Painters who work away from an easel, at a kitchen table, in a class or outdoors on a dry day, need one case that carries their materials and then holds the canvas. We want a tabletop easel box: a portable box with two drawers and a loose palette, which opens into an easel on any table. It should go from shut to painting without tools, and be carried in one hand.

The canvas is a standard one on 19 mm stretcher bars. It must be held at its lower and upper edges, so that it neither slides nor falls forward. The painter sets any angle, from nearly flat for washes to upright. The box sees indoor air and dry outdoor air, and must keep working as the humidity changes. Whichever way up it is turned, nothing may open by itself.

| Need | Target or limit |
|---|---|
| Yearly volume | 20,000 |
| Canvas | 400 to 550 mm tall, up to 2 kg, 19 mm thick |
| Canvas angle | any from 20° to 90° to the table |
| Steadiness | no slip or tipping under 15 N square to the canvas, 300 mm above its lower edge |
| Standing | doesn't tip with a 2 kg canvas at any angle it allows, drawers in and empty |
| Each drawer | takes 320 mm brushes and 25 mm tubes, 1 kg in all |
| Palette | at least 180 x 260 mm, stowed inside |
| Total contents | 3 kg |
| Size when shut, all fittings included | 440 x 330 x 210 mm |
| Empty mass | 4 kg at most |
| Turned any way up | lid and loaded drawers stay shut |
| Air | 35 to 70% relative humidity |

**Design reasoning**

**What the loads come to**

The limits on mass and contents add up to 7 kg, so the handle must carry 70 N. A drawer with 1 kg in it weighs about 1.4 kg, so its latch must hold 14 N when the box is turned drawers down.

The angle lock has its hardest case at 20°. There the weight of canvas and lid and the 15 N push all try to close the easel, with about 20 N x 0.29 m + 15 N x 0.35 m + 1.4 N m for the lid = 12.5 N m at the hinge.

**Which face of the lid carries the canvas**

The lid becomes the easel, hinged at the end opposite the drawers. The canvas could stand on its inner face, with the lid folded back. At 20° to the table a 2 kg canvas would then lie about 0.32 m behind the rear feet: 20 N x 0.32 m = 6.4 N m. The empty case holds only about 2.3 kg x 9.81 x 0.18 m = 4 N m, so the box would fall over.

The canvas therefore stands on the outer face, and at low angles the box lies under it. The price is that the drawers open on the far side from the painter. They pull right out, so they can be set down beside the box.

**Stacking the case**

From the table up there are 5 mm feet, a 3 mm bottom, two drawer spaces of 36 mm with a 3 mm shelf over each, and a tray 42 mm deep. The lid adds 30 mm. The canvas ledge and its bolt heads stand 28 mm above that, for 186 mm in all.

Walls and rails are 10 mm beech, 270 x 380 mm outside, with 6 mm finger joints. Beech takes small screws directly, where a sheet-metal case would need rivets or backing plates at the fittings. A plain butt joint would rely on glued end grain; the fingers add long-grain faces. Shelves, bottom and lid panel are 3 mm plywood, which keeps its size across the width of the box.

**Holding any angle**

A ratchet stay only gives steps. Instead, a strut on each side turns on the case wall, and its upper end carries an M5 bolt in a slot along the lid's side rail. A wing nut clamps the two together.

The struts are 7 x 14 mm beech with 172 mm between holes. Their pivots lie 60.5 mm ahead of the hinge axis and 13 mm below it. At 20° the bolts slide 48 mm per radian of lid movement, so each clamp must hold 12.5 / 0.048 / 2 = 130 N. A wing nut at 0.5 N m gives about 0.5 / (0.2 x 0.005) = 500 N. With friction of 0.25 on two faces, that holds 250 N. A single strut would need 260 N, so there are two.

The slots are 110 mm long, and their ends stop the lid at 92°. Shut, the bolts still have 15 mm of slot to spare.

**Gripping the canvas**

The ledge and a sliding head each leave 21 mm behind a lip, for 19 mm bars. The head sits on a 22 x 8 x 358 mm beech mast, which slides between the lid panel and a guide block; an M5 thumb screw locks it. A telescopic mast isn't needed. For a 550 mm canvas this one stands out 215 mm and keeps 131 mm in the lid. If 20 N lands on the raised head, the mast sees 20 x 267 / 235 mm³ = 23 MPa, which is low for beech.

To pack up, the mast is pulled out, turned over and slid back. Its head then drops into notches in the lid's front rail and the case's front rail, flush with the front.

**Drawers that run in damp air**

Drawer sides and backs are 7 mm maple, and the fronts are beech. There is 0.5 mm of play a side and 1 mm above. A 35 mm side that gains 6% moisture swells by about 35 x 0.003 x 6 = 0.6 mm, so it stays free. The fronts stand 10 mm proud and are pulled by their edges.

**Keeping it shut**

Friction alone would hold the drawers differently in each season. Each drawer gets a toggle latch on the right wall, whose loop draws on a sprung hook. The pull is estimated at 100 N, against the 14 N of a loaded drawer. It passes 1.2 mm beyond the lever's pin, so more pull only presses the lever down.

Two hasps hold the lid. Each snaps 0.9 mm over a sprung catch, of which drying wood can take 0.4 mm.

The leather handle sits on the front rail, above the drawers. Carried this way the drawer fronts point up, and their weight keeps the drawers in. A handle on a long wall would leave that to the latches.

**Making 20,000 a year**

Wooden pieces are planed strip, shaped on a CNC router; a saw cutter leaves the finger roots square. Panels are sawn; the lid panel's corners and the palette's outline are routed. Case, lid and drawers are each glued up bare, then sanded and lacquered whole.

There are 40,000 a year of most fittings, which justifies dies. Levers, bases, hasps and brackets are stamped from mild steel, and catches, hooks and leaf springs from spring steel with bends of about four thicknesses or more. All are brass-plated. Wire loops are bent on formers. The grip is die-cut leather, folded round a core and the handle's loops, stitched and riveted.

Hinges, screws, coach bolts, wing nuts, inserts, the T-nut, rivets and rubber feet are bought.

**Order of assembly**

1. Shelves, back wall and front rail go into the left wall; the right wall closes the case, and the bottom is glued on.
2. The drawers are glued round their bottoms.
3. The lid frame, panel and guide block are glued. Only then is the mast's notch routed through the lid's front rail, because it nearly cuts the rail in two.
4. After lacquering come feet, struts, ledge and hasps, then the hinged lid with its slot bolts, then mast and thumb screw.
5. Catches, handle and latches are screwed on, the latches with their levers swung open. The drawers and palette go in last.

**Check against the brief**

- **Canvas:** met. The head reaches from 335 mm to 621 mm, the latter with 60 mm of mast left in the lid.
- **Angle:** met, from shut to 92°.
- **No tools:** met. Hasps, wing nuts, thumb screw and latches are all worked by hand.
- **Steadiness:** to be tested. The clamps hold 250 N against 130 N by calculation, but the friction of lacquered beech is assumed. At 90° the push tips with 15 N x 0.475 m = 7.1 N m, and even with a 0.5 kg canvas about 9 N m resists. With the drawers set aside that falls to about 7.6 N m, too thin a margin on estimated masses, and the rubber feet then need a friction of about 0.5 not to slide.
- **Standing:** met. At 92° canvas and lid tip with about 20 N x 0.065 m + 6.5 N x 0.044 m = 1.6 N m, against 4.
- **Drawers:** met, 235 x 361 x 28 mm inside.
- **Palette:** met, 208 x 315 mm overall, with a hollowed edge and a cut corner, in a tray with 225 mm between the strut fittings.
- **Contents and carrying:** met by calculation. 70 N puts 17.5 N on each handle screw. Each wire loop sees at most 35 x 25 / 4 / 2.65 = 83 MPa, and each bracket 35 x 28 / 4 / 2.5 = 98 MPa between its screws, which mild steel bears.
- **Size:** met, about 400 x 298 x 186 mm with the handle folded and the mast stowed. The struts' wing nuts set the width.
- **Mass:** met, 3.3 kg.
- **Staying shut:** to be tested, since the latch and hasp forces are estimates.
- **Humidity:** to be tested on a first batch. By calculation a swollen drawer keeps 0.4 mm above it.

**Weak spots**

With both drawers taken out, only about 2.6 N m holds the box. A 2 kg canvas must then stay below 98°, or the box tips towards the painter. Since painters will set the drawers beside the box, the slots in the lid's sides stop the lid at 92°, where canvas and lid tip with 1.6 N m. That leaves only 1 N m against a pull towards the painter. This stays open, as does the thin margin against a push: the case needs ballast or fold-out feet at both ends, which aren't in the model yet, unless the buyer accepts painting with the drawers in. Slots of 130 mm would let the lid reach 103°, where 3.1 N m tips the box over. The slots are centred, so that one part serves left and right.

The catch's tongue is estimated at 1200 MPa each time the hasp passes, near what its strip bears, so first samples must be cycled. The drawer hooks come close to their limit too when all tolerances fall on the tight side, and need the same cycling. If either part cracks or sets, its strip must be given a longer free length.

design.py (build123d, millimetres) builds the pieces and their assembly, and ends with product, the parts list, where each made piece names the folder of its shop programs. Its other words: bodies: what moves as one, the first standing still; joins: how the copies of a body hold; joints: a tree, each at 0 in the pose drawn; after: joints that move first; holds_by: the pair that keeps a setting, or hand, or load; loose: taken away before the rest moves; stops: copies that meet at the end of a range; loops: pins that close a linkage; cables: drawn only; order: each copy with the way it comes from, and how far; show: about six seconds of the product at work; comes_out: pulls right out; along: threaded on before the wire is fixed; bends: pressed aside as the other moves; in_place: wound, tied or threaded where it sits; carries: the load of its use; yearly: how many are made in a year; spec: the ratings, loads, sizes and flows of such a product; aside: pushed off its place meanwhile. Part 1 of 2:

FILE: design.py
"""Tabletop sketch box easel: beech case, two drawers, tilting lid with a canvas mast."""
from math import acos, atan2, cos, degrees, hypot, radians, sin, sqrt, tan

from build123d import *


# Case. x runs across, y from the front face to the back, z up from the table.
WIDTH, LENGTH, WALL, WALL_H, RAIL_H = 270, 380, 10, 120, 42
PLY, FINGER, FIT, PLAY = 3, 6, 0.1, 0.5
FOOT_H, FOOT_IN = 5, 12
FOOT_HOLE, FOOT_WEB = 2.7, 2
BASE = FOOT_H + PLY
RIM = BASE + WALL_H
GROOVE_W, GROOVE_DEEP, GROOVE_PLAY = 3.2, 4, 0.2
GROOVE_STOP = LENGTH / 2 - WALL + GROOVE_DEEP
SHELF_LEVELS = (36, WALL_H - RAIL_H - PLY)
SHELF_W = WIDTH - 2 * (WALL - GROOVE_DEEP + GROOVE_PLAY)
SHELF_L = LENGTH - (WALL - GROOVE_DEEP + GROOVE_PLAY)
NOTCH_W, NOTCH_DEEP = 26, 9.5
FEET = [(i * (WIDTH - WALL) / 2, j * (LENGTH / 2 - FOOT_IN)) for i in (1, -1) for j in (1, -1)]

# Drawers, lower one first
DRAWER_LEVELS, DRAWER_OUT = (0, SHELF_LEVELS[0] + PLY), (57, 30)
DRAWER_W, DRAWER_H, DRAWER_T = WIDTH - 2 * (WALL + PLAY), 35, 7
FRONT_W, FRONT_H, FRONT_ROUND = WIDTH + 2 * PLAY, 38, 2
DRAWER_L, BACK_REBATE, HOUSING_DEEP, HOUSING_R = 370, 4, 5, 1.6
DRAWER_GROOVE_AT, DRAWER_GROOVE_DEEP = 4, 3
SIDE_BEVEL = 1  # clears the housing's round corners
SIDE_X, HOUSING_TOP = (DRAWER_W - DRAWER_T) / 2, DRAWER_H + FIT
DRAWER_BOTTOM_W = DRAWER_W - 2 * (DRAWER_T - DRAWER_GROOVE_DEEP + GROOVE_PLAY)
DRAWER_BOTTOM_L = DRAWER_L - HOUSING_DEEP - BACK_REBATE + 2 * (DRAWER_GROOVE_DEEP - GROOVE_PLAY)

# Lid and struts, measured with the lid shut
LID_ANGLE, LID_H, SLOT_L = 49, 30, 110  # the slot's end stops the lid just past upright
PANEL_T, REBATE, PANEL_R, PANEL_SCREW_HOLE, PANEL_SINK = PLY, 4, 3.5, 3.2, 6
LID_INSIDE = LID_H - PANEL_T
PANEL_W, PANEL_L = WIDTH - 2 * (WALL - REBATE), LENGTH - 2 * (WALL - REBATE)
BOLT, BOLT_HOLE, WASHER_T = 5, 5.5, 1.2  # M5, with ISO 7093 washers
NECK_SEAT, NECK_R, NECK_DEEP = (6, BOLT_HOLE), 1.6, 4  # for DIN 603 M5: the neck's flats are free, only its corners bite
STRUT_L, STRUT_W, STRUT_T, STRUT_END = 172, 14, 7, 11
PIVOT_Y, PIVOT_Z, PIVOT_HOLE = 322, 115, 6.4
INSERT_D, INSERT_L, INSERT_PILOT = 8, 8, (6.4, 8.2)  # M4 screw-in insert, from the wall's inner face
SLEEVE_D, SLEEVE_L, PIVOT_WASHER_T = 6, 7.5, 1  # the pivot screw locks on this sleeve, and the strut turns on it

# Canvas holder
CANVAS_T, LIP_T = 21, 4  # room behind both lips for a standard 3/4 inch (19 mm) stretched canvas
LEAD_IN, LEAD_ANGLE = 3, 30  # bevel inside each lip
MAST_L, MAST_W, MAST_T, MAST_OUT = 358, 22, 8, 28
HEAD_L, HEAD_W, HEAD_T, HEAD_LAP, HEAD_LIP = MAST_T + PANEL_T + CANVAS_T + LIP_T, 24, 16, 12, 7
BRAD_D, BRAD_L, BRAD_IN, BRAD_PLACES = 1.2, 16, 4, (-4.5, 0, 4.5)
BLOCK_W, BLOCK_L, BLOCK_T, BLOCK_NOTCH, THUMB_Y, THUMB_L = 60, 50, 16, 7, 5, 25
BLOCK_Y, CHANNEL_W, CHANNEL_DEEP = WALL + BLOCK_L / 2, MAST_W + 2 * PLAY, MAST_T + PLAY
NUT_D, NUT_FLANGE_D, NUT_FLANGE_T = 6.3, 15, 1.2  # M5 T-nut
NUT_HOLE, NUT_SEAT_D, NUT_SEAT_DEEP = 6.2, 15.5, 1.5
BLOCK_SCREW_X = 21
LEDGE_L, LEDGE_W, LEDGE_T, LEDGE_LIP = 250, 16, CANVAS_T + LIP_T, 9
LEDGE_Y, LEDGE_BOLT_X = 343, 98

# Palette
PALETTE_W, PALETTE_L, PALETTE_LOBE, PALETTE_R, PALETTE_BLEND = 208, 295, 20, 4, 30
PALETTE_HEEL = 52  # bevelled corner
HOLLOW_X, HOLLOW_W, HOLLOW_DEEP, HOLLOW_R = 77, 100, 36, 40
THUMB_HOLE, THUMB_HOLE_AT = (42, 32), (-67, 222)

# Pilot holes as (diameter, depth)
HASP_PILOT, LATCH_PILOT, KEEPER_PILOT, HINGE_PILOT, HANDLE_PILOT = (1.4, 7.5), (1.8, 7.5), (1.8, 9.6), (1.8, 8.3), (2.5, 8)
FOOT_PILOT, BLOCK_PILOT, BRAD_PILOT = (1.8, 12), (2.1, 13), (1, 8.5)

# Fittings. A folded strip is a list of (straight, bend angle, inner radius).
# Jig-drilled pilots place them all, and the springs of catches and keepers take up what is left.
SCREW_HOLE, LATCH_HOLE = 2.2, 2.7
HINGE_X, HINGE_L, HINGE_PIN = 93, 30, 2.5
HINGE_T, HINGE_LEAF, HINGE_HOLES = 1.2, 18, [(-10, -7.5), (0, -13), (10, -7.5)]

# Handle
HANDLE_X, HANDLE_Z, HANDLE_AXIS = 50, 109.5, 1.6
HANDLE_WIRE, HANDLE_LOOP, HANDLE_LOOP_R, WIRE_GAP = 3, (28, 25), 3, 0.4
BRACKET_T, BRACKET_W, BRACKET_END_R, BRACKET_END_ANGLE = 0.91, 18, 14, 30
BRACKET_HOLE, BRACKET_HOLE_X = 3.8, 14
BRACKET_FOLDS = [(18, 60, 1), (1.7, -120, 1.7), (1.7, 60, 1), (18, 0, 0)]
GRIP_W, STRAP_T, CORE_T, RIVET_X, RIVET_HOLE, STITCHES, STITCH_L = 19, 2, 4, 41, 3.2, 10, 7
CORE_L = 2 * HANDLE_X - HANDLE_WIRE - PLAY
STRAP_FOLDS = [(HANDLE_X - 0.2, 180, CORE_T / 2), (2 * HANDLE_X, 180, CORE_T / 2), (HANDLE_X - 0.2, 0, 0)]

# Hasp and catch each have a spring of thin strip, whose cross bar is clamped by their two screws.
SPRING_T, SPRING_R, SPRING_BAR = 0.38, 1.6, (4.4, 23.2)
SPRING_BEND = SPRING_R + SPRING_T

# Lid hasp and its plate; x points down the front of the shut box, from the hasp's bar.
HASP_X, HASP_UP, HASP_ANGLE, HASP_SCREW_X = 108, 6, 90, 9.5
HASP_T, HASP_W, HASP_BAR, HASP_WINDOW_W, HASP_HEEL_R, HASP_TIP_R = 1.52, 22, 2.3, 13, 2.5, 5
HASP_FOLDS = [(28.5, 15, 1.6), (6, 0, 0)]  # the tip turns out for a finger
PLATE_T, PLATE_W, PLATE_TOP, PLATE_BOTTOM, PLATE_SCREW_Y = 0.91, 28, 9, -5.5, 4.5
CURL_W, CURL_R, CURL_ANGLE, CURL_H, CURL_GAP, RELIEF = 12.4, 1.45, 280, 3.6, 6.4, 1
# The hasp's spring reaches through the gap in the curl and lies on the bar's flats, so the hasp stays shut or standing out.
HOOD_W, HOOD_END, LEAF_W, LEAF_END, LEAF_FREE = 12, -2.8, 5.8, 1.3, 6  # it is bent LEAF_FREE degrees further than it sits
HOOD_ROOT = 2.7
HOOD_FOLDS = [(HOOD_ROOT, 180, SPRING_R), (HOOD_ROOT + PLATE_SCREW_Y + LEAF_END, 0, 0)]

# Catch: a spring that stands through the window of a rimmed plate; x points down from the case's rim.
CATCH_TOP, CATCH_H, CATCH_SCREW_X, CATCH_WINDOW, CATCH_WINDOW_AT = 1, 25, 12, (17.6, 12.6), 11.8
RIM_R, RIM_GAP = 1.8, 0.1  # the rim stops short of the wood, so that the plate seats on the spring's bar
BOSS_TOP, BOSS_W, BOSS_H, BOSS_L, CHEEK_L, CHEEK_H = 3.3, 12, 8, 12, 9, 6.2
UNDERCUT, CATCH_FOOT = 35, 4.5  # the tongue's foot slides under the plate
TONGUE_W, NOSE_X = BOSS_W - 2 * SPRING_BEND, BOSS_TOP + SPRING_BEND + BOSS_L
CHEEK_X, RISER = NOSE_X - CHEEK_L / 2 - 2 * SPRING_T, BOSS_H - 2 * SPRING_BEND
SLANT = (RISER - (SPRING_R + SPRING_BEND) * sin(radians(UNDERCUT))) / cos(radians(UNDERCUT))
TONGUE_FOLDS = [(CATCH_SCREW_X - BOSS_TOP - SPRING_BEND, 90, SPRING_R), (RISER, 90, SPRING_R), (BOSS_L, 90 + UNDERCUT, SPRING_R),
                (SLANT, -90 - UNDERCUT, SPRING_R), (CATCH_FOOT, 0, 0)]
SNAP = 0.9  # how far the hasp presses the nose back in passing; drying wood takes 0.4 of it at most
HASP_REACH = hypot(HASP_UP + NOSE_X, BOSS_H - SPRING_BEND - CURL_H) + SPRING_BEND - SNAP

# Drawer latch and its keeper. Shut, the loop draws the sprung hook 0.9, of which 0.3 is play in the pins and 0.2 round
# the screws. It pulls 1.2 below the lever's pin, and draws 0.15 further in passing centre.
LATCH_Y, LATCH_T, LATCH_PIN, LATCH_PIN_H = 20, 0.76, 2.2, 5.5
LATCH_LEVELS = [level + FRONT_H / 2 for level in DRAWER_LEVELS]
LATCH_BASE_W, LATCH_NOSE, EAR_H = 11, 3.3, 8.5
LATCH_TAIL, LATCH_SCREWS = 18, (6.5, 14.5)
LEVER_W, LEVER_TOP, LEVER_L, LEVER_WEB, LEVER_EYE, LEVER_HEEL, LEVER_DIP = 13, 4.6, 27, 4, 3, (22, -1.7), 10
LOOP_AT, LOOP_HOLE, LOOP_WIRE, LOOP_SIZE, LOOP_R, LOOP_GAP = (8.5, 0.3), 1.8, 1.6, (21, 18), 3.2, 7
KEEPER_T, KEEPER_W, KEEPER_HOOK_W, KEEPER_TIP_R, KEEPER_SCREW_Y = 0.46, 17, 11, 1.5, 4
KEEPER_FOLDS = [(14.1, 130, 3.2), (2, 0, 0)]

ON_EDGE = (Align.CENTER, Align.MIN, Align.MIN)
FLAT = (Align.CENTER, Align.CENTER, Align.MIN)
HANGING = (Align.CENTER, Align.CENTER, Align.MAX)


def upright(x, y, z, turn=0):
    """Stands a piece up: its y is vertical, and its z looks to the front, turned by `turn`."""
    return Pos(x, y, z) * Rot(0, 0, turn) * Rot(90, 0, 0)


def bands(height, first):
    """Middles of every second finger, counted from the top edge."""
    return [height - (n - 0.5) * FINGER for n in range(first, height // FINGER + 1, 2)]


def cut_fingers(ends, levels):
    with Locations(*[(x, y, 0) for x in ends for y in levels]):
        Box(2 * WALL, FINGER + FIT, WALL, align=FLAT, mode=Mode.SUBTRACT)


def cut_grooves(length, levels, face, depth):
    with Locations(*[(0, y, face - depth) for y in levels]):
        Box(length, GROOVE_W, depth, align=ON_EDGE, mode=Mode.SUBTRACT)


def drill_pilots(pilots):
    for (d, depth), at, along in pilots:
        with Locations(Plane(at, z_dir=-Vector(along))):
            Hole(d / 2, depth)


def cut_neck_seats(face, places):
    """Seats that keep the square necks of coach bolts from turning."""
    with BuildSketch(Plane.XY.offset(face)) as seats:
        with Locations(*places):
            RectangleRounded(*NECK_SEAT, NECK_R)
    extrude(seats.sketch, amount=-NECK_DEEP, mode=Mode.SUBTRACT)
    with Locations(*[(x, y, face) for x, y in places]):
        Hole(BOLT_HOLE / 2)


def lip(outside, seat, height):
    """The corners of a canvas lip, from its outer face to its root."""
    inside, top = outside - LIP_T, seat + height
    return [(outside, top), (inside + LEAD_IN * tan(radians(LEAD_ANGLE)), top), (inside, top - LEAD_IN), (inside, seat)]


def rounded(corners):
    """A face from (x, y, corner radius) points."""
    with BuildSketch() as face:
        with BuildLine():
            Polyline([c[:2] for c in corners], close=True)
        make_face()
        for x, y, r in corners:
            if r:
                fillet(face.vertices().sort_by_distance((x, y, 0))[0], r)
    return face.sketch


def mirrored(half):
    """Completes an outline that is symmetric about the x axis."""
    return half + [(x, -y, r) for x, y, r in reversed(half)]


def folded(t, start, heading, folds):
    """The section of a folded strip, from the middle of its first edge."""
    at, way = Vector(start), Vector(1, 0).rotate(Axis.Z, heading)
    with BuildSketch() as section:
        with BuildLine():
            for straight, angle, r in folds:
                edge = Line(at, at + way * straight)
                if angle:
                    edge = JernArc(edge @ 1, way, r + t / 2, angle)
                at, way = edge @ 1, edge % 1
        trace(line_width=t)
    return section.sketch


def channel(t, r, width, height):
    """A U section that stands on y = 0."""
    leg = height - r - t
    return folded(t, ((t - width) / 2, height), -90, [(leg, 90, r), (width - 2 * (r + t), 90, r), (leg, 0, 0)])


# ---- Case. Boards lie along x with the lower edge at y = 0 and the outer face at z = 0.

def insert_place(side):
    """Side is 1 for the right wall and -1 for the left; the front end is at x = side * LENGTH / 2."""
    return side * (LENGTH / 2 - PIVOT_Y), PIVOT_Z - BASE


def wall_pilots(side):
    feet = [(FOOT_PILOT, (i * (LENGTH / 2 - FOOT_IN), 0, WALL / 2), (0, 1, 0)) for i in (1, -1)]
    latches = [(LATCH_PILOT, (LENGTH / 2 - LATCH_Y - x, y, 0), (0, 0, 1)) for x in LATCH_SCREWS for y in LATCH_LEVELS]
    return feet + (latches if side == 1 else [])


def hinge_pilots(rim, way):
    return [(HINGE_PILOT, (i * HINGE_X + x, rim + way * y, 0), (0, 0, 1)) for i in (1, -1) for x, y in HINGE_HOLES]


def hasp_pilots(y):
    return [(HASP_PILOT, (i * HASP_X + j * HASP_SCREW_X, y, 0), (0, 0, 1)) for i in (1, -1) for j in (1, -1)]


BACK_PILOTS = hinge_pilots(WALL_H, 1)
RAIL_PILOTS = hasp_pilots(RAIL_H - CATCH_SCREW_X) + [
    (HANDLE_PILOT, (i * HANDLE_X + j * BRACKET_HOLE_X, HANDLE_Z - RIM + RAIL_H, 0), (0, 0, 1))
    for i in (1, -1) for j in (1, -1)]
RAIL_BANDS = [y for y in bands(WALL_H, 1) if y > WALL_H - RAIL_H]


def make_side_wall(side):
    with BuildPart() as wall:
        Box(LENGTH, WALL_H, WALL, align=ON_EDGE)
        cut_fingers([side * LENGTH / 2], RAIL_BANDS)
        cut_fingers([-side * LENGTH / 2], bands(WALL_H, 1))
        with BuildSketch(Plane.XY.offset(WALL)):  # grooves, open at the front and stopped at the back
            with Locations(*[(side * (LENGTH / 2 - GROOVE_STOP), y + GROOVE_W / 2) for y in SHELF_LEVELS]):
                SlotCenterToCenter(LENGTH, GROOVE_W)
        extrude(amount=-GROOVE_DEEP, mode=Mode.SUBTRACT)
        drill_pilots([(INSERT_PILOT, (*insert_place(side), WALL), (0, 0, -1)), *wall_pilots(side)])
    return wall.part


def make_right_wall():
    return make_side_wall(1)


def make_left_wall():
    return make_side_wall(-1)


def make_back_wall():
    with BuildPart() as wall:
        Box(WIDTH, WALL_H, WALL, align=ON_EDGE)
        cut_fingers([WIDTH / 2, -WIDTH / 2], bands(WALL_H, 2))
        cut_grooves(WIDTH, SHELF_LEVELS, WALL, GROOVE_DEEP)
        drill_pilots(BACK_PILOTS)
    return wall.part


def make_front_rail():
    with BuildPart() as rail:
        Box(WIDTH, RAIL_H, WALL, align=ON_EDGE)
        cut_fingers([WIDTH / 2, -WIDTH / 2], bands(RAIL_H, 2))
        with Locations((0, RAIL_H - NOTCH_DEEP)):  # takes the head when the mast is stowed turned over
            Box(NOTCH_W, NOTCH_DEEP, WALL, align=ON_EDGE, mode=Mode.SUBTRACT)
        drill_pilots(RAIL_PILOTS)
    return rail.part


def make_shelf():
    with BuildPart() as shelf:  # tray floor, and the upper drawer's running board
        Box(SHELF_W, SHELF_L, PLY, align=ON_EDGE)
    return shelf.part


def make_bottom():
    with BuildPart() as bottom:  # glued and screwed under the walls
        Box(WIDTH, LENGTH, PLY, align=FLAT)
        with Locations(*FEET):
            Hole(FOOT_HOLE / 2)
    return bottom.part


# ---- Drawers

KEEPER_PILOTS = [(KEEPER_PILOT, (-FRONT_W / 2, FRONT_H / 2 + i * KEEPER_SCREW_Y, WALL / 2), (1, 0, 0)) for i in (1, -1)]


def make_drawer_front():
    with BuildPart() as front:
        Box(FRONT_W, FRONT_H, WALL, align=ON_EDGE)
        fillet(front.faces().sort_by(Axis.Z)[0].edges().filter_by(Axis.X), FRONT_ROUND)
        with BuildSketch(Plane.XY.offset(WALL)):  # stopped housings for the sides
            with Locations((SIDE_X, 0), (-SIDE_X, 0)):
                RectangleRounded(DRAWER_T + FIT, 2 * HOUSING_TOP, HOUSING_R)
        extrude(amount=-HOUSING_DEEP, mode=Mode.SUBTRACT)
        cut_grooves(2 * SIDE_X, [DRAWER_GROOVE_AT], WALL, DRAWER_GROOVE_DEEP)
        drill_pilots(KEEPER_PILOTS)
    return front.part


def make_drawer_side():
    with BuildPart() as side:
        Box(DRAWER_L, DRAWER_H, DRAWER_T, align=ON_EDGE)
        chamfer(side.faces().sort_by(Axis.Y)[-1].edges().filter_by(Axis.X), SIDE_BEVEL)
        cut_grooves(DRAWER_L, [DRAWER_GROOVE_AT], DRAWER_T, DRAWER_GROOVE_DEEP)
    return side.part


def make_drawer_back():
    with BuildPart() as back:  # rebated over the sides
        Box(DRAWER_W, DRAWER_H, DRAWER_T, align=ON_EDGE)
        with Locations(*[(x, 0, DRAWER_T - BACK_REBATE) for x in (SIDE_X, -SIDE_X)]):
            Box(DRAWER_T, DRAWER_H, BACK_REBATE, align=ON_EDGE, mode=Mode.SUBTRACT)
        cut_grooves(DRAWER_W, [DRAWER_GROOVE_AT], DRAWER_T, DRAWER_GROOVE_DEEP)
    return back.part


def make_drawer_bottom():
    with BuildPart() as bottom:
        Box(DRAWER_BOTTOM_W, DRAWER_BOTTOM_L, PLY, align=ON_EDGE)
    return bottom.part


# ---- Lid and easel

LID_FRONT_PILOTS = hasp_pilots(HASP_UP + PLATE_SCREW_Y)
LID_BACK_PILOTS = hinge_pilots(0, -1)
BLOCK_PILOTS = [(BLOCK_PILOT, (i * BLOCK_SCREW_X, 0, BLOCK_T), (0, 0, -1)) for i in (1, -1)]
PANEL_SCREWS = [(i * BLOCK_SCREW_X, BLOCK_Y - LENGTH / 2) for i in (1, -1)]
PANEL_BOLTS = [(i * LEDGE_BOLT_X, LEDGE_Y - LENGTH / 2) for i in (1, -1)]


def make_lid_side():
    with BuildPart() as rail:
        Box(LENGTH, LID_H, WALL, align=ON_EDGE)
        cut_fingers([LENGTH / 2, -LENGTH / 2], bands(LID_H, 2))
        with BuildSketch():
            with Locations((0, LID_H / 2)):
                SlotOverall(SLOT_L, BOLT_HOLE)
        extrude(amount=WALL, mode=Mode.SUBTRACT)
        with BuildSketch(Plane.XZ.offset(-LID_H)):  # stopped rebate for the panel
            with Locations((0, WALL)):
                RectangleRounded(PANEL_L, 2 * REBATE, PANEL_R)
        extrude(amount=PANEL_T, mode=Mode.SUBTRACT)
    return rail.part


def make_lid_end(pilots, notched):
    with BuildPart() as rail:
        Box(WIDTH, LID_H, WALL, align=ON_EDGE)
        cut_fingers([WIDTH / 2, -WIDTH / 2], bands(LID_H, 1))
        with Locations((0, LID_INSIDE, WALL - REBATE)):
            Box(WIDTH, PANEL_T, REBATE, align=ON_EDGE, mode=Mode.SUBTRACT)
        if notched:  # routed once the lid is glued up, when panel and guide block carry the rail's two halves
            Box(NOTCH_W, LID_INSIDE, WALL, align=ON_EDGE, mode=Mode.SUBTRACT)
        drill_pilots(pilots)
    return rail.part


def make_lid_front():
    return make_lid_end(LID_FRONT_PILOTS, True)


def make_lid_back():
    return make_lid_end(LID_BACK_PILOTS, False)


def make_lid_panel():
    with BuildPart() as panel:
        with BuildSketch():
            RectangleRounded(PANEL_W - 2 * FIT, PANEL_L - 2 * FIT, PANEL_R)
            with Locations(*PANEL_BOLTS):
                Circle(BOLT_HOLE / 2, mode=Mode.SUBTRACT)
        extrude(amount=PANEL_T)
        with Locations(*[(x, y, PANEL_T) for x, y in PANEL_SCREWS]):  # screws into the guide block
            CounterSinkHole(PANEL_SCREW_HOLE / 2, PANEL_SINK / 2, counter_sink_angle=90)
    return panel.part


def make_guide_block():
    with BuildPart() as block:
        Box(BLOCK_W, BLOCK_L, BLOCK_T, align=FLAT)
        with Locations((0, 0, BLOCK_T)):
            Box(CHANNEL_W, BLOCK_L, CHANNEL_DEEP, align=HANGING, mode=Mode.SUBTRACT)
        with Locations((0, -BLOCK_L / 2)):  # goes on from the rail's notch, for the stowed head
            Box(NOTCH_W, BLOCK_NOTCH, BLOCK_T, align=ON_EDGE, mode=Mode.SUBTRACT)
        with Locations((0, THUMB_Y, BLOCK_T - CHANNEL_DEEP)):  # seat of the T-nut
            CounterBoreHole(NUT_HOLE / 2, NUT_SEAT_D / 2, NUT_SEAT_DEEP)
        drill_pilots(BLOCK_PILOTS)
    return block.part


MAST_PILOTS = [(BRAD_PILOT, (x, BRAD_IN, 0), (0, 0, 1)) for x in BRAD_PLACES]
HEAD_PILOTS = [(BRAD_PILOT, (MAST_T, y, HEAD_T - HEAD_LAP + BRAD_IN), (1, 0, 0)) for y in BRAD_PLACES]

def make_mast():
    with BuildPart() as mast:
        Box(MAST_W, MAST_L, MAST_T, align=ON_EDGE)
        drill_pilots(MAST_PILOTS)
    return mast.part

def make_head():
    with BuildPart() as head:  # x runs out from the mast's inner face; z points down the mast
        with BuildSketch(Plane.XZ):
            Polygon((0, 0), (HEAD_L, 0), *lip(HEAD_L, HEAD_T, HEAD_LIP), (MAST_T, HEAD_T), (MAST_T, HEAD_T - HEAD_LAP),
                    (0, HEAD_T - HEAD_LAP), align=None)
        extrude(amount=HEAD_W / 2, both=True)
        drill_pilots(HEAD_PILOTS)
    return head.part


LEDGE_BOLTS = [(i * LEDGE_BOLT_X, 0) for i in (1, -1)]


def make_ledge():
    with BuildPart() as ledge:  # the canvas stands behind its lip
        with BuildSketch(Plane((0, 0, 0), x_dir=(0, 0, 1), z_dir=(1, 0, 0))):
            Polygon((0, -LEDGE_W / 2), (LEDGE_T, -LEDGE_W / 2), *lip(LEDGE_T, LEDGE_W / 2, LEDGE_LIP), (0, LEDGE_W / 2), align=None)
        extrude(amount=LEDGE_L / 2, both=True)
        cut_neck_seats(LEDGE_T, LEDGE_BOLTS)
    return ledge.part


def make_strut():
    with BuildPart() as strut:
        with BuildSketch():
            with Locations((STRUT_L / 2, 0)):
                SlotOverall(STRUT_L + 2 * STRUT_END, STRUT_W)
            Circle(PIVOT_HOLE / 2, mode=Mode.SUBTRACT)
        extrude(amount=STRUT_T)
        cut_neck_seats(STRUT_T, [(STRUT_L, 0)])
    return strut.part


PALETTE_OUTLINE = [
    (0, 0, PALETTE_R), (0, PALETTE_L + PALETTE_LOBE, PALETTE_R),
    (HOLLOW_W / 2 - HOLLOW_X, PALETTE_L + PALETTE_LOBE, PALETTE_BLEND), (-HOLLOW_X, PALETTE_L - HOLLOW_DEEP, HOLLOW_R),
    (-HOLLOW_W / 2 - HOLLOW_X, PALETTE_L, PALETTE_BLEND), (-PALETTE_W, PALETTE_L, PALETTE_R),
    (-PALETTE_W, PALETTE_HEEL, PALETTE_R), (PALETTE_HEEL - PALETTE_W, 0, PALETTE_BLEND)]


def make_palette():
    with BuildPart() as palette:
        with BuildSketch():
            add(rounded(PALETTE_OUTLINE))
            with Locations(THUMB_HOLE_AT):
                SlotOverall(*THUMB_HOLE, rotation=90, mode=Mode.SUBTRACT)
        extrude(amount=PLY, dir=(0, 0, 1))
    return palette.part


# ---- Fittings. They lie on the wood at z = 0.

BRACKET_SECTION = folded(BRACKET_T, (0, BRACKET_T / 2), 0, BRACKET_FOLDS)
BRACKET_L = BRACKET_SECTION.bounding_box().size.X


def bracket_outline(start, end):
    """A strip with arched ends; each arch is drawn by its tangents."""
    slope = radians(BRACKET_END_ANGLE)
    apex, y = BRACKET_END_R * (1 / cos(slope) - 1), BRACKET_W / 2
    back = y * tan(slope) - apex
    return [(start - apex, 0, BRACKET_END_R), (start + back, y, 1), (end - back, y, 1),
            (end + apex, 0, BRACKET_END_R), (end - back, -y, 1), (start + back, -y, 1)]


def make_handle_bracket():
    with BuildPart() as bracket:
        with BuildSketch(Plane.XZ):
            with Locations((-BRACKET_L / 2, 0)):
                add(BRACKET_SECTION)
        extrude(amount=BRACKET_W / 2, both=True)
        extrude(rounded(bracket_outline(-BRACKET_L / 2, BRACKET_L / 2)), amount=WALL, both=True, mode=Mode.INTERSECT)
        with Locations((BRACKET_HOLE_X, 0), (-BRACKET_HOLE_X, 0)):
            Hole(BRACKET_HOLE / 2)
    return bracket.part


def make_wire_loop(wire, size, r, gap):
    """A rectangular loop that turns about the y axis, where its ends face each other."""
    reach, half = size[0], size[1] / 2
    with BuildPart() as loop:
        with BuildLine():
            FilletPolyline((0, gap / 2), (0, half), (reach, half), (reach, -half), (0, -half), (0, -gap / 2), radius=r)
        with BuildSketch(Plane.XZ.offset(-gap / 2)):
            Circle(wire / 2)
        sweep()
    return loop.part


def make_handle_loop():
    return make_wire_loop(HANDLE_WIRE, HANDLE_LOOP, HANDLE_LOOP_R, WIRE_GAP)


def make_latch_loop():
    return make_wire_loop(LOOP_WIRE, LOOP_SIZE, LOOP_R, LOOP_GAP)


def make_grip_strap():
    with BuildPart() as strap:
        with BuildSketch(Plane.XZ):
            add(folded(STRAP_T, (HANDLE_X - STRAP_FOLDS[0][0], -(CORE_T + STRAP_T) / 2), 0, STRAP_FOLDS))
        extrude(amount=GRIP_W / 2, both=True)
        with Locations((RIVET_X, 0), (-RIVET_X, 0)):
            Hole(RIVET_HOLE / 2)
    return strap.part


def make_grip_core():
    with BuildPart() as core:
        Box(CORE_L, GRIP_W, CORE_T)
        with Locations((RIVET_X, 0), (-RIVET_X, 0)):
            Hole(RIVET_HOLE / 2)
    return core.part


HASP_WINDOW = mirrored([(HASP_BAR / 2, HASP_WINDOW_W / 2, 0.8), (HASP_REACH, HASP_WINDOW_W / 2, 1.5)])


def make_hasp():
    with BuildPart() as hasp:  # its edges are tumbled, not coined round
        with BuildSketch(Plane.XZ):
            add(folded(HASP_T, (-HASP_BAR / 2, 0), 0, HASP_FOLDS))
        extrude(amount=HASP_W / 2, both=True)
        for end, r in ((0, HASP_HEEL_R), (-1, HASP_TIP_R)):
            fillet(hasp.edges().filter_by(Plane.XZ).group_by(Axis.X)[end], r)
        extrude(rounded(HASP_WINDOW), amount=HASP_T, both=True, mode=Mode.SUBTRACT)
    return hasp.part


PLATE_HALF = [(-PLATE_TOP, PLATE_W / 2, 2), (-PLATE_BOTTOM, PLATE_W / 2, 1),
              (-PLATE_BOTTOM, CURL_W / 2 + RELIEF, 0.5), (-RELIEF, CURL_W / 2 + RELIEF, 0.4), (-RELIEF, CURL_W / 2, 0.4)]
PLATE_HOLES = [(-PLATE_SCREW_Y, i * HASP_SCREW_X) for i in (1, -1)]


def eye_folds(curl):
    """The strap that rises from the plate and curls round the hasp's bar; what isn't curled yet stays straight."""
    rest = radians(CURL_ANGLE - curl) * (CURL_R + PLATE_T / 2)
    return [(RELIEF, 90, CURL_R), (CURL_H - CURL_R - PLATE_T, curl, CURL_R)] + [(rest, 0, 0)] * (rest > 0)


def make_hasp_plate(curl=CURL_ANGLE):
    with BuildPart() as plate:
        with BuildSketch():
            add(rounded(mirrored(PLATE_HALF + [(-RELIEF / 2, CURL_W / 2, 0)])))
            with Locations(*PLATE_HOLES):
                Circle(SCREW_HOLE / 2, mode=Mode.SUBTRACT)
        extrude(amount=PLATE_T, dir=(0, 0, 1))
        with BuildSketch(Plane.XZ):
            add(folded(PLATE_T, (-RELIEF, PLATE_T / 2), 0, [*eye_folds(curl)[:1], (RELIEF, 0, 0)]))
        extrude(amount=CURL_W / 2, both=True)
        with BuildSketch(Plane.XZ.offset(CURL_GAP / 2), Plane.XZ.offset(-CURL_W / 2)):  # forked for the spring
            add(folded(PLATE_T, (-RELIEF, PLATE_T / 2), 0, eye_folds(curl)))
        extrude(amount=(CURL_W - CURL_GAP) / 2)
    return plate.part


def spring_strip(x, folds, width):
    """A cross bar with two screw holes, and the strip that runs up the box from it and folds back over it."""
    with BuildPart() as spring:
        with BuildSketch(Plane((x, 0, 0))):
            RectangleRounded(*SPRING_BAR, 1)
            with Locations((0, HASP_SCREW_X), (0, -HASP_SCREW_X)):
                Circle(SCREW_HOLE / 2, mode=Mode.SUBTRACT)
        extrude(amount=SPRING_T)
        with BuildSketch(Plane.XZ):
            add(folded(SPRING_T, (x, SPRING_T / 2), 180, [(s, -a, r) for s, a, r in folds]))
        extrude(amount=width / 2, both=True)
    return spring.part


def make_hasp_spring():
    with BuildPart() as spring:
        add(spring_strip(-PLATE_SCREW_Y, HOOD_FOLDS, HOOD_W))
        with Locations(*[(HOOD_END + HOOD_W / 2, i * (LEAF_W + HOOD_W) / 2, SPRING_BEND) for i in (1, -1)]):
            Box(HOOD_W, HOOD_W, CURL_H, align=FLAT, mode=Mode.SUBTRACT)
    return spring.part


CATCH_HOLES = [(CATCH_SCREW_X, i * HASP_SCREW_X) for i in (1, -1)]


def pan(height):
    """What lies under the catch plate's inner or outer face, by the height of that face."""
    r, outer = RIM_R + height - SPRING_T, RIM_R + PLATE_T
    grow = 2 * (r - sqrt(outer**2 - (RIM_R - SPRING_T + RIM_GAP)**2))
    with BuildPart() as body:
        with BuildSketch(Plane((CATCH_TOP + CATCH_H / 2, 0, height))):
            RectangleRounded(CATCH_H + grow, PLATE_W + grow, r + PLATE_T)
        extrude(amount=-2 * outer)
        fillet(body.edges().group_by(Axis.Z)[-1], r)
    return body.part


def make_catch_plate():
    with BuildPart() as plate:
        add(pan(SPRING_T + PLATE_T))
        add(pan(SPRING_T), mode=Mode.SUBTRACT)
        split(bisect_by=Plane.XY.offset(RIM_GAP))
        with BuildSketch():
            with Locations((CATCH_WINDOW_AT, 0)):
                RectangleRounded(*CATCH_WINDOW, 0.5)
            with Locations(*CATCH_HOLES):
                Circle(SCREW_HOLE / 2)
        extrude(amount=BOSS_H, mode=Mode.SUBTRACT)
    return plate.part


def make_catch():
    with BuildPart() as catch:  # the hasp snaps over the tongue's nose, and the slant below draws it in
        add(spring_strip(CATCH_SCREW_X, TONGUE_FOLDS, TONGUE_W))
        with BuildSketch(Plane((CHEEK_X, 0, BOSS_H), x_dir=(0, 1, 0), z_dir=(-1, 0, 0))):
            add(channel(SPRING_T, SPRING_R, BOSS_W, CHEEK_H))
        extrude(amount=CHEEK_L / 2, both=True)
    return catch.part


# Drawer latch: x points to the back of the box, from the lever's pin.
BASE_FLOOR_W = LATCH_BASE_W - 4 * LATCH_T
BASE_TAIL = (LATCH_TAIL, BASE_FLOOR_W / 2, 2)
EAR = [(-LATCH_NOSE, EAR_H, 3), (LATCH_NOSE, EAR_H, 3)]
LEVER_SIDE = [(LEVER_WEB, LEVER_EYE, 0), (-LEVER_EYE, LEVER_EYE, 2.9), (-LEVER_EYE, -LEVER_EYE, 2.9),
              (LOOP_AT[0] + LOOP_HOLE, -LEVER_EYE, 1), (*LEVER_HEEL, 1), (LEVER_L, 1.5, 1)]


def make_latch_base():
    with BuildPart() as base:
        with BuildSketch(Plane.YZ):
            add(channel(LATCH_T, LATCH_T, LATCH_BASE_W, EAR_H))
        extrude(amount=LATCH_NOSE, both=True)
        with BuildSketch(Plane.XZ):
            add(rounded([(-LATCH_NOSE, 0, 0), *EAR, (LATCH_NOSE, 0, 0)]))
            with Locations((0, LATCH_PIN_H)):
                Circle(LATCH_PIN / 2, mode=Mode.SUBTRACT)
        extrude(amount=LATCH_BASE_W, both=True, mode=Mode.INTERSECT)
        with BuildSketch():
            add(rounded(mirrored([(0, BASE_FLOOR_W / 2, 0), BASE_TAIL])))
            with Locations(*[(x, 0) for x in LATCH_SCREWS]):
                Circle(LATCH_HOLE / 2, mode=Mode.SUBTRACT)
        extrude(amount=LATCH_T, dir=(0, 0, 1))
    return base.part


def make_latch_lever():
    with BuildPart() as lever:  # shut, it dips past centre until its heel meets the wall
        with BuildSketch(Plane((0, 0, LEVER_TOP), x_dir=(0, 1, 0), z_dir=(-1, 0, 0))):
            add(channel(LATCH_T, LATCH_T, LEVER_W, LEVER_TOP + LEVER_EYE))
        extrude(amount=LEVER_L, both=True)
        with BuildSketch(Plane.XZ):
            add(rounded([(LEVER_WEB, LEVER_TOP, 0), *LEVER_SIDE, (LEVER_L, LEVER_TOP, 0)]))
            Circle(LATCH_PIN / 2, mode=Mode.SUBTRACT)
            with Locations(LOOP_AT):
                Circle(LOOP_HOLE / 2, mode=Mode.SUBTRACT)
        extrude(amount=LEVER_W, both=True, mode=Mode.INTERSECT)
    return lever.part


def keeper_outline(end):
    return mirrored([(-WALL / 2, KEEPER_W / 2, 4), (WALL / 2 - 1, KEEPER_W / 2, 2.4),
                     (WALL / 2 - 1, KEEPER_HOOK_W / 2, 0.5), (end, KEEPER_HOOK_W / 2, KEEPER_TIP_R)])


KEEPER_HOLES = [(0, i * KEEPER_SCREW_Y) for i in (1, -1)]


def make_keeper():
    with BuildPart() as keeper:
        with BuildSketch(Plane.XZ):
            add(folded(KEEPER_T, (-WALL / 2, KEEPER_T / 2), 0, KEEPER_FOLDS))
        extrude(amount=KEEPER_W / 2, both=True)
        with BuildSketch():
            add(rounded(keeper_outline(2 * WALL)))
            with Locations(*KEEPER_HOLES):
                Circle(LATCH_HOLE / 2, mode=Mode.SUBTRACT)
        extrude(amount=WALL, both=True, mode=Mode.INTERSECT)
        fillet(keeper.edges().group_by(Axis.Z)[-2], KEEPER_TIP_R)
    return keeper.part


# ---- Bought parts

def make_screw(d, length, sunk=False, pointed=True):
    """Cross-recessed screw, with a pan head or a countersunk one."""
    top = 0 if sunk else 0.7 * d
    tip = [(0.1, -length), (d / 2, 1.2 * d - length)] if pointed else [(d / 2, -length)]
    head = [(d / 2, -d / 2), (d, 0)] if sunk else [(d / 2, 0), (d, 0), (d, top)]
    with BuildPart() as screw:
        with BuildSketch(Plane.XZ) as half:
            Polygon((0, -length), *tip, *head, (0, top), align=None)
            if not sunk:
                fillet(half.vertices().sort_by_distance((d, top, 0))[0], 0.55 * d)
        revolve()
        with Locations((0, 0, top)), PolarLocations(0, 2, angular_range=180):
            Box(1.1 * d, d / 4, d / 3, align=HANGING, mode=Mode.SUBTRACT)
    return screw.part


def dome(d, height):
    with BuildPart() as cap:
        with BuildSketch(Plane.XZ):
            Ellipse(d / 2, height)
            Rectangle(d, d, align=Align.MIN, mode=Mode.INTERSECT)
        revolve()
    return cap.part


def make_coach_bolt(length):
    with BuildPart() as bolt:
        add(dome(13, 3))
        Box(BOLT, BOLT, 3.5, align=HANGING)
        Cylinder(BOLT / 2, length, align=HANGING)
    return bolt.part


def make_washer(bore, d, t):
    with BuildPart() as washer:
        Cylinder(d / 2, t, align=FLAT)
        Hole(bore / 2)
    return washer.part


def make_wing_nut():
    with BuildPart() as nut:
        Cone(5, 4, 6.5, align=FLAT)
        with BuildSketch(Plane.XZ):
            add(rounded([(3, 2, 0), (6, 2, 0), (12.5, 8.5, 3), (12.5, 13, 3), (7, 13, 2), (3, 6.5, 0)]))
            mirror(about=Plane.YZ)
        extrude(amount=1, both=True)
        Hole(BOLT / 2)
    return nut.part


def make_thumb_screw():
    with BuildPart() as screw:
        with BuildSketch():
            Circle(7)
            with PolarLocations(7, 30):
                Rectangle(0.6, 0.6, rotation=45, mode=Mode.SUBTRACT)
        extrude(amount=3.5)
        Cone(3, 5, 3, align=HANGING)
        Cylinder(BOLT / 2, THUMB_L, align=HANGING)
    return screw.part


def make_t_nut():
    with BuildPart() as nut:  # without its prongs
        Cylinder(NUT_FLANGE_D / 2, NUT_FLANGE_T, align=FLAT)
        Cylinder(NUT_D / 2, 5.5, align=HANGING)
        Hole(BOLT / 2)
    return nut.part


def make_brad():
    with BuildPart() as brad:
        Cylinder(BRAD_D / 2, BRAD_L, align=HANGING)
    return brad.part


def make_latch_rivet():
    with BuildPart() as rivet:
        Cylinder(1, LEVER_W, align=HANGING)
        with Locations(Pos(), Pos(0, 0, -LEVER_W) * Rot(180, 0, 0)):
            add(dome(3.5, 1.2))
    return rivet.part


def make_rivet_half(cap):
    """The cap or the post of a double-cap rivet, as set: the post's spare 2 mm have spread inside the cap."""
    with BuildPart() as half:
        add(dome(10, 1.2))
        if cap:
            Cylinder(1.55, 4, align=HANGING)
            Cylinder(1.25, 4, align=HANGING, mode=Mode.SUBTRACT)
            Cylinder(2, 0.7, align=FLAT, mode=Mode.SUBTRACT)
        else:
            Cylinder(1.25, 2 * GRIP_FACE, align=HANGING)
            with Locations((0, 0, -2 * GRIP_FACE)):
                Cylinder(2, 0.7, align=HANGING)
    return half.part


def make_hinge_leaf(knuckles):
    """A leaf of the butt hinge; knuckles are (middle, length) along the pin."""
    with BuildPart() as leaf:
        with Locations((0, -HINGE_LEAF)):
            Box(HINGE_L, HINGE_LEAF - HINGE_PIN, HINGE_T, align=ON_EDGE)
        for x, length in knuckles:
            with Locations((x, -HINGE_PIN)):
                Box(length, HINGE_PIN, HINGE_T, align=ON_EDGE)
            with Locations((x, 0, HINGE_PIN)):
                Cylinder(2.45, length, rotation=(0, 90, 0))
        with Locations((0, 0, HINGE_PIN)):
            pinned = len(knuckles) > 1
            Cylinder(1.2 if pinned else 1.25, HINGE_L, rotation=(0, 90, 0), mode=Mode.ADD if pinned else Mode.SUBTRACT)
        with Locations(*HINGE_HOLES):
            Hole(LATCH_HOLE / 2)
    return leaf.part


def make_foot():
    with BuildPart() as foot:
        Cone(4.2, 5, FOOT_H, align=FLAT)
        Cylinder(2.7, FOOT_H - FOOT_WEB, align=FLAT, mode=Mode.SUBTRACT)
        Hole(FOOT_HOLE / 2)
    return foot.part


# ---- Places

HINGE_Y = LENGTH + HINGE_PIN
LID = Pos(0, HINGE_Y, RIM) * Rot(-LID_ANGLE, 0, 0) * Pos(0, -HINGE_Y, 0)  # z = 0 at the lid's rim
TILT = radians(LID_ANGLE)
UP_LID, OFF_LID = Vector(0, -cos(TILT), sin(TILT)), Vector(0, sin(TILT), cos(TILT))

# Strut linkage: the pivot lies AHEAD of and BELOW the hinge; the bolt runs along the middle of the lid's side.
AHEAD, BELOW = HINGE_Y - PIVOT_Y, RIM - PIVOT_Z
BOLT_RUN = AHEAD * cos(TILT) - BELOW * sin(TILT) + sqrt(STRUT_L**2 - (AHEAD * sin(TILT) + BELOW * cos(TILT) + LID_H / 2)**2)
STOP_RUN = HINGE_PIN + (LENGTH - SLOT_L + BOLT) / 2
TO_PIVOT, TO_STOP = hypot(AHEAD, BELOW), hypot(STOP_RUN, LID_H / 2)
LID_MOST = degrees(acos((TO_PIVOT**2 + TO_STOP**2 - STRUT_L**2) / (2 * TO_PIVOT * TO_STOP))
                   - atan2(BELOW, AHEAD) - atan2(LID_H / 2, STOP_RUN))
STRUT_WAY = (LID * Pos(0, HINGE_Y - BOLT_RUN, LID_H / 2)).position - Vector(0, PIVOT_Y, PIVOT_Z)

SIDES, FLIP = (1, -1), Rot(180, 0, 0)
STRUTS = [Plane((i * (WIDTH / 2 - WALL - WASHER_T), PIVOT_Y, PIVOT_Z), STRUT_WAY, (-i, 0, 0)).location for i in SIDES]
SLOT_WASHERS = [strut * Pos(STRUT_L, 0, -WASHER_T - WALL) * FLIP for strut in STRUTS]
PIVOTS = [strut * Pos(0, 0, PIVOT_WASHER_T - WASHER_T) for strut in STRUTS]
STRUT_NUTS = [washer * Pos(0, 0, WASHER_T) * Rot(0, 0, turn) for washer, turn in zip(SLOT_WASHERS, (60, -10))]
LEDGE = LID * Pos(0, LEDGE_Y, LID_H)
LEDGE_WASHERS = [LEDGE * Pos(x, y, -PANEL_T) * FLIP for x, y in LEDGE_BOLTS]
BLOCK = LID * Pos(0, BLOCK_Y, LID_INSIDE - BLOCK_T)
THUMB = BLOCK * Pos(0, THUMB_Y, BLOCK_T - MAST_T - THUMB_L) * FLIP
MAST = LID * Pos(0, -MAST_OUT - HEAD_LAP, LID_INSIDE - MAST_T)
DRAWERS = [Pos(0, -out, BASE + level) for out, level in zip(DRAWER_OUT, DRAWER_LEVELS)]
KEEPERS = [drawer * upright(FRONT_W / 2, -WALL / 2, FRONT_H / 2, 90) for drawer in DRAWERS]
LATCHES = [upright(WIDTH / 2, LATCH_Y, BASE + level, 90) for level in LATCH_LEVELS]
LEVERS = [latch * Pos(0, 0, LATCH_PIN_H) * Rot(0, LEVER_DIP, 0) for latch in LATCHES]

LATCH_LOOPS = [lever * Pos(LOOP_AT[0], 0, LOOP_AT[1]) * Rot(0, -LEVER_DIP, 0) for lever in LEVERS]
CATCHES = [upright(i * HASP_X, 0, RIM) * Rot(0, 0, -90) for i in SIDES]

PLATES = [LID * upright(i * HASP_X, 0, HASP_UP) * Rot(0, 0, -90) for i in SIDES]
HASPS = [plate * Pos(0, 0, CURL_H) * Rot(0, -HASP_ANGLE, 0) for plate in PLATES]
CASE_LEAVES = [upright(i * HINGE_X, LENGTH, RIM, 180) for i in SIDES]
LID_LEAVES = [LID * upright(i * HINGE_X, LENGTH, 0, 180) * Rot(0, 0, 180) for i in SIDES]
BRACKETS = [upright(i * HANDLE_X, 0, HANDLE_Z) for i in SIDES]
HANDLE_LOOPS = [bracket * Pos(0, 0, HANDLE_AXIS) * Rot(0, -90, 0) for bracket in BRACKETS]
GRIP = upright(0, -HANDLE_AXIS - HANDLE_LOOP[0], HANDLE_Z)
GRIP_FACE = CORE_T / 2 + STRAP_T
PALETTE = Pos(122.5, 163.5, 85.8) * Rot(0, 0, 42.9) * Rot(11.7, 3.6, 0)
HASP_SCREWS = [place * Pos(x, y, SPRING_T + PLATE_T)
               for places, holes in ((CATCHES, CATCH_HOLES), (PLATES, PLATE_HOLES)) for place in places for x, y in holes]

if __name__ == "__main__":
    shelf, lid_side, strut, foot = make_shelf(), make_lid_side(), make_strut(), make_foot()
    front, side, back, floor = make_drawer_front(), make_drawer_side(), make_drawer_back(), make_drawer_bottom()
    washer, wing_nut, hasp_screw, long_screw = make_washer(5.3, 15, WASHER_T), make_wing_nut(), make_screw(2, 8), make_screw(2.5, 10)
    assembly = Compound(children=[
        upright(WIDTH / 2, LENGTH / 2, BASE, -90) * make_right_wall(),  # Right wall-1
        upright(-WIDTH / 2, LENGTH / 2, BASE, 90) * make_left_wall(),  # Left wall-1
        upright(0, LENGTH, BASE) * make_back_wall(),  # Back wall-1
        upright(0, 0, RIM - RAIL_H, 180) * make_front_rail(),  # Front rail-1
        *[Pos(0, 0, BASE + level) * shelf for level in SHELF_LEVELS],  # Shelf
        Pos(0, LENGTH / 2, FOOT_H) * make_bottom(),  # Bottom-1
        *[Pos(x, LENGTH / 2 + y, 0) * foot for x, y in FEET],  # Foot
        *[Pos(x, LENGTH / 2 + y, FOOT_H - FOOT_WEB) * FLIP * make_screw(2.5, 16) for x, y in FEET],  # Foot screw
        *[d * upright(0, -WALL, 0, 180) * front for d in DRAWERS],  # Drawer front
        *[d * upright(i * DRAWER_W / 2, DRAWER_L / 2 - HOUSING_DEEP, 0, -90 * i) * side for d in DRAWERS for i in SIDES],  # Drawer side
        *[d * upright(0, DRAWER_L - HOUSING_DEEP - BACK_REBATE + DRAWER_T, 0) * back for d in DRAWERS],  # Drawer back
        *[d * Pos(0, GROOVE_PLAY - DRAWER_GROOVE_DEEP, DRAWER_GROOVE_AT) * floor for d in DRAWERS],  # Drawer bottom
        *[LID * upright(i * WIDTH / 2, LENGTH / 2, 0, -90 * i) * lid_side for i in SIDES],  # Lid side
        LID * upright(0, 0, 0, 180) * make_lid_front(),  # Lid front-1
        LID * upright(0, LENGTH, 0) * make_lid_back(),  # Lid back-1
        LID * Pos(0, LENGTH / 2, LID_INSIDE) * make_lid_panel(),  # Lid panel-1
        BLOCK * make_guide_block(),  # Guide block-1
        *[LID * Pos(x, LENGTH / 2 + y, LID_H) * make_screw(3, 16, sunk=True) for x, y in PANEL_SCREWS],  # Block screw
        BLOCK * Pos(0, THUMB_Y, BLOCK_T - CHANNEL_DEEP - NUT_SEAT_DEEP) * make_t_nut(),  # T-nut-1
        THUMB * make_thumb_screw(),  # Thumb screw-1
        MAST * make_mast(),  # Mast-1
        MAST * Plane((0, HEAD_LAP - HEAD_T, 0), (0, 0, 1), (0, 1, 0)).location * make_head(),  # Head-1
        *[MAST * Pos(x, BRAD_IN, 0) * FLIP * make_brad() for x in BRAD_PLACES],  # Brad
        LEDGE * make_ledge(),  # Ledge-1
        *[LEDGE * Pos(x, y, LEDGE_T) * make_coach_bolt(35) for x, y in LEDGE_BOLTS],  # Ledge bolt
        *[place * strut for place in STRUTS],  # Strut
        *[place * Pos(0, 0, -PIVOT_WASHER_T) * FLIP * make_washer(4, INSERT_D, INSERT_L) for place in PIVOTS],  # Pivot insert
        *[place * Pos(0, 0, z) * make_washer(4.3, 12, PIVOT_WASHER_T) for z in (-PIVOT_WASHER_T, SLEEVE_L) for place in PIVOTS],  # Pivot washer
        *[place * make_washer(4.2, SLEEVE_D, SLEEVE_L) for place in PIVOTS],  # Pivot sleeve
        *[place * Pos(0, 0, SLEEVE_L + PIVOT_WASHER_T) * make_screw(4, 16, pointed=False) for place in PIVOTS],  # Pivot screw
        *[place * Pos(STRUT_L, 0, STRUT_T) * make_coach_bolt(30) for place in STRUTS],  # Strut bolt
        *[place * washer for place in SLOT_WASHERS + LEDGE_WASHERS],  # Washer
        *[place * Pos(STRUT_L, 0, -WASHER_T) * washer for place in STRUTS],  # Washer
        *[place * wing_nut for place in STRUT_NUTS],  # Wing nut
        *[place * Pos(0, 0, WASHER_T) * Rot(0, 0, 60) * wing_nut for place in LEDGE_WASHERS],  # Wing nut
        *[place * make_hinge_leaf([(-10.5, 9), (10.5, 9)]) for place in CASE_LEAVES],  # Hinge case leaf
        *[place * make_hinge_leaf([(0, 11.8)]) for place in LID_LEAVES],  # Hinge lid leaf
        *[place * Pos(x, y, HINGE_T) * long_screw for place in CASE_LEAVES + LID_LEAVES for x, y in HINGE_HOLES],  # Hinge screw
        *[place * make_catch() for place in CATCHES],  # Catch
        *[place * make_catch_plate() for place in CATCHES],  # Catch plate
        *[place * make_hasp_plate() for place in PLATES],  # Hasp plate
        *[place * Pos(0, 0, PLATE_T) * make_hasp_spring() for place in PLATES],  # Hasp spring
        *[place * make_hasp() for place in HASPS],  # Hasp
        *[place * make_keeper() for place in KEEPERS],  # Keeper
        *[place * Pos(x, y, KEEPER_T) * long_screw for place in KEEPERS for x, y in KEEPER_HOLES],  # Keeper screw
        *[place * make_latch_base() for place in LATCHES],  # Latch base
        *[place * Pos(x, 0, LATCH_T) * make_screw(2.5, 8) for place in LATCHES for x in LATCH_SCREWS],  # Latch screw
        *[place * make_latch_lever() for place in LEVERS],  # Latch lever
        *[place * Pos(0, LEVER_W / 2, 0) * Rot(-90, 0, 0) * make_latch_rivet() for place in LEVERS],  # Latch rivet
        *[place * make_latch_loop() for place in LATCH_LOOPS],  # Latch loop
        *[place * hasp_screw for place in HASP_SCREWS],  # Screw
        *[place * make_handle_bracket() for place in BRACKETS],  # Handle bracket
        *[place * Pos(i * BRACKET_HOLE_X, 0, BRACKET_T) * make_screw(3.5, 9.5) for place in BRACKETS for i in SIDES],  # Handle screw
        *[place * make_handle_loop() for place in HANDLE_LOOPS],  # Handle loop
        GRIP * make_grip_strap(),  # Grip strap-1
        GRIP * make_grip_core(),  # Grip core-1
        *[GRIP * Pos(i * RIVET_X, 0, GRIP_FACE) * make_rivet_half(True) for i in SIDES],  # Rivet cap
        *[GRIP * Pos(i * RIVET_X, 0, -GRIP_FACE) * FLIP * make_rivet_half(False) for i in SIDES],  # Rivet post
        PALETTE * make_palette(),  # Palette-1
    ])


def made(material, finish, *names, **more):
    return {name: {"folder": name.lower().replace(" ", "_"), "material": material, "finish": finish, **more} for name in names}


def bought(name, *threads, **more):
    """A part of brass-plated steel, unless told otherwise; a thread is (male, d, pitch, from z, to z)."""
    if threads:
        more["threads"] = [{"male": male, "d": d, "pitch": pitch, "from": [0, 0, start], "to": [0, 0, end]}
                           for male, d, pitch, start, end in threads]
    return {"bought": name, "material": "steel", "finish": "brass", **more}


def wood_screw(d, length):
    return bought(f"pan-head wood screw {d}x{length}", (True, d, -0.45 * d, 0, -length))


def copies(name, *numbers):
    return [f"{name}-{n}" for n in numbers]


def both(joint, value):
    return {f"{joint} {n}": value for n in PAIR}


def put(names, way, travel=40):
    return {"put": [names] if isinstance(names, str) else names, "from": way, "travel": travel}


def hinge(name, on, place, axis, limits, **more):
    return {"name": name, "type": "hinge", "on": on, "moves": name, "at": place.position, "axis": axis, "range": limits, **more}


RIGHT, LEFT, FRONT, BACK, UP, DOWN = (1, 0, 0), (-1, 0, 0), (0, -1, 0), (0, 1, 0), (0, 0, 1), (0, 0, -1)
PALETTE_WAY = (0.05, -0.81, 0.58)
SWUNG_OPEN = (LATCH_PIN_H, -LEVER_L - LEVER_WEB, 0)  # where a latch's lever lies while its base is screwed on
PAIR = (1, 2)
SLACK_NUTS = both("nut", 180)
ON_CATCHES, ON_PLATES = copies("Screw", 1, 2, 3, 4), copies("Screw", 5, 6, 7, 8)
ON_CASE_LEAVES, ON_LID_LEAVES = copies("Hinge screw", *range(1, 7)), copies("Hinge screw", *range(7, 13))

product = {
    "name": "Tabletop sketch box easel with two drawers",
    "yearly": 20000,
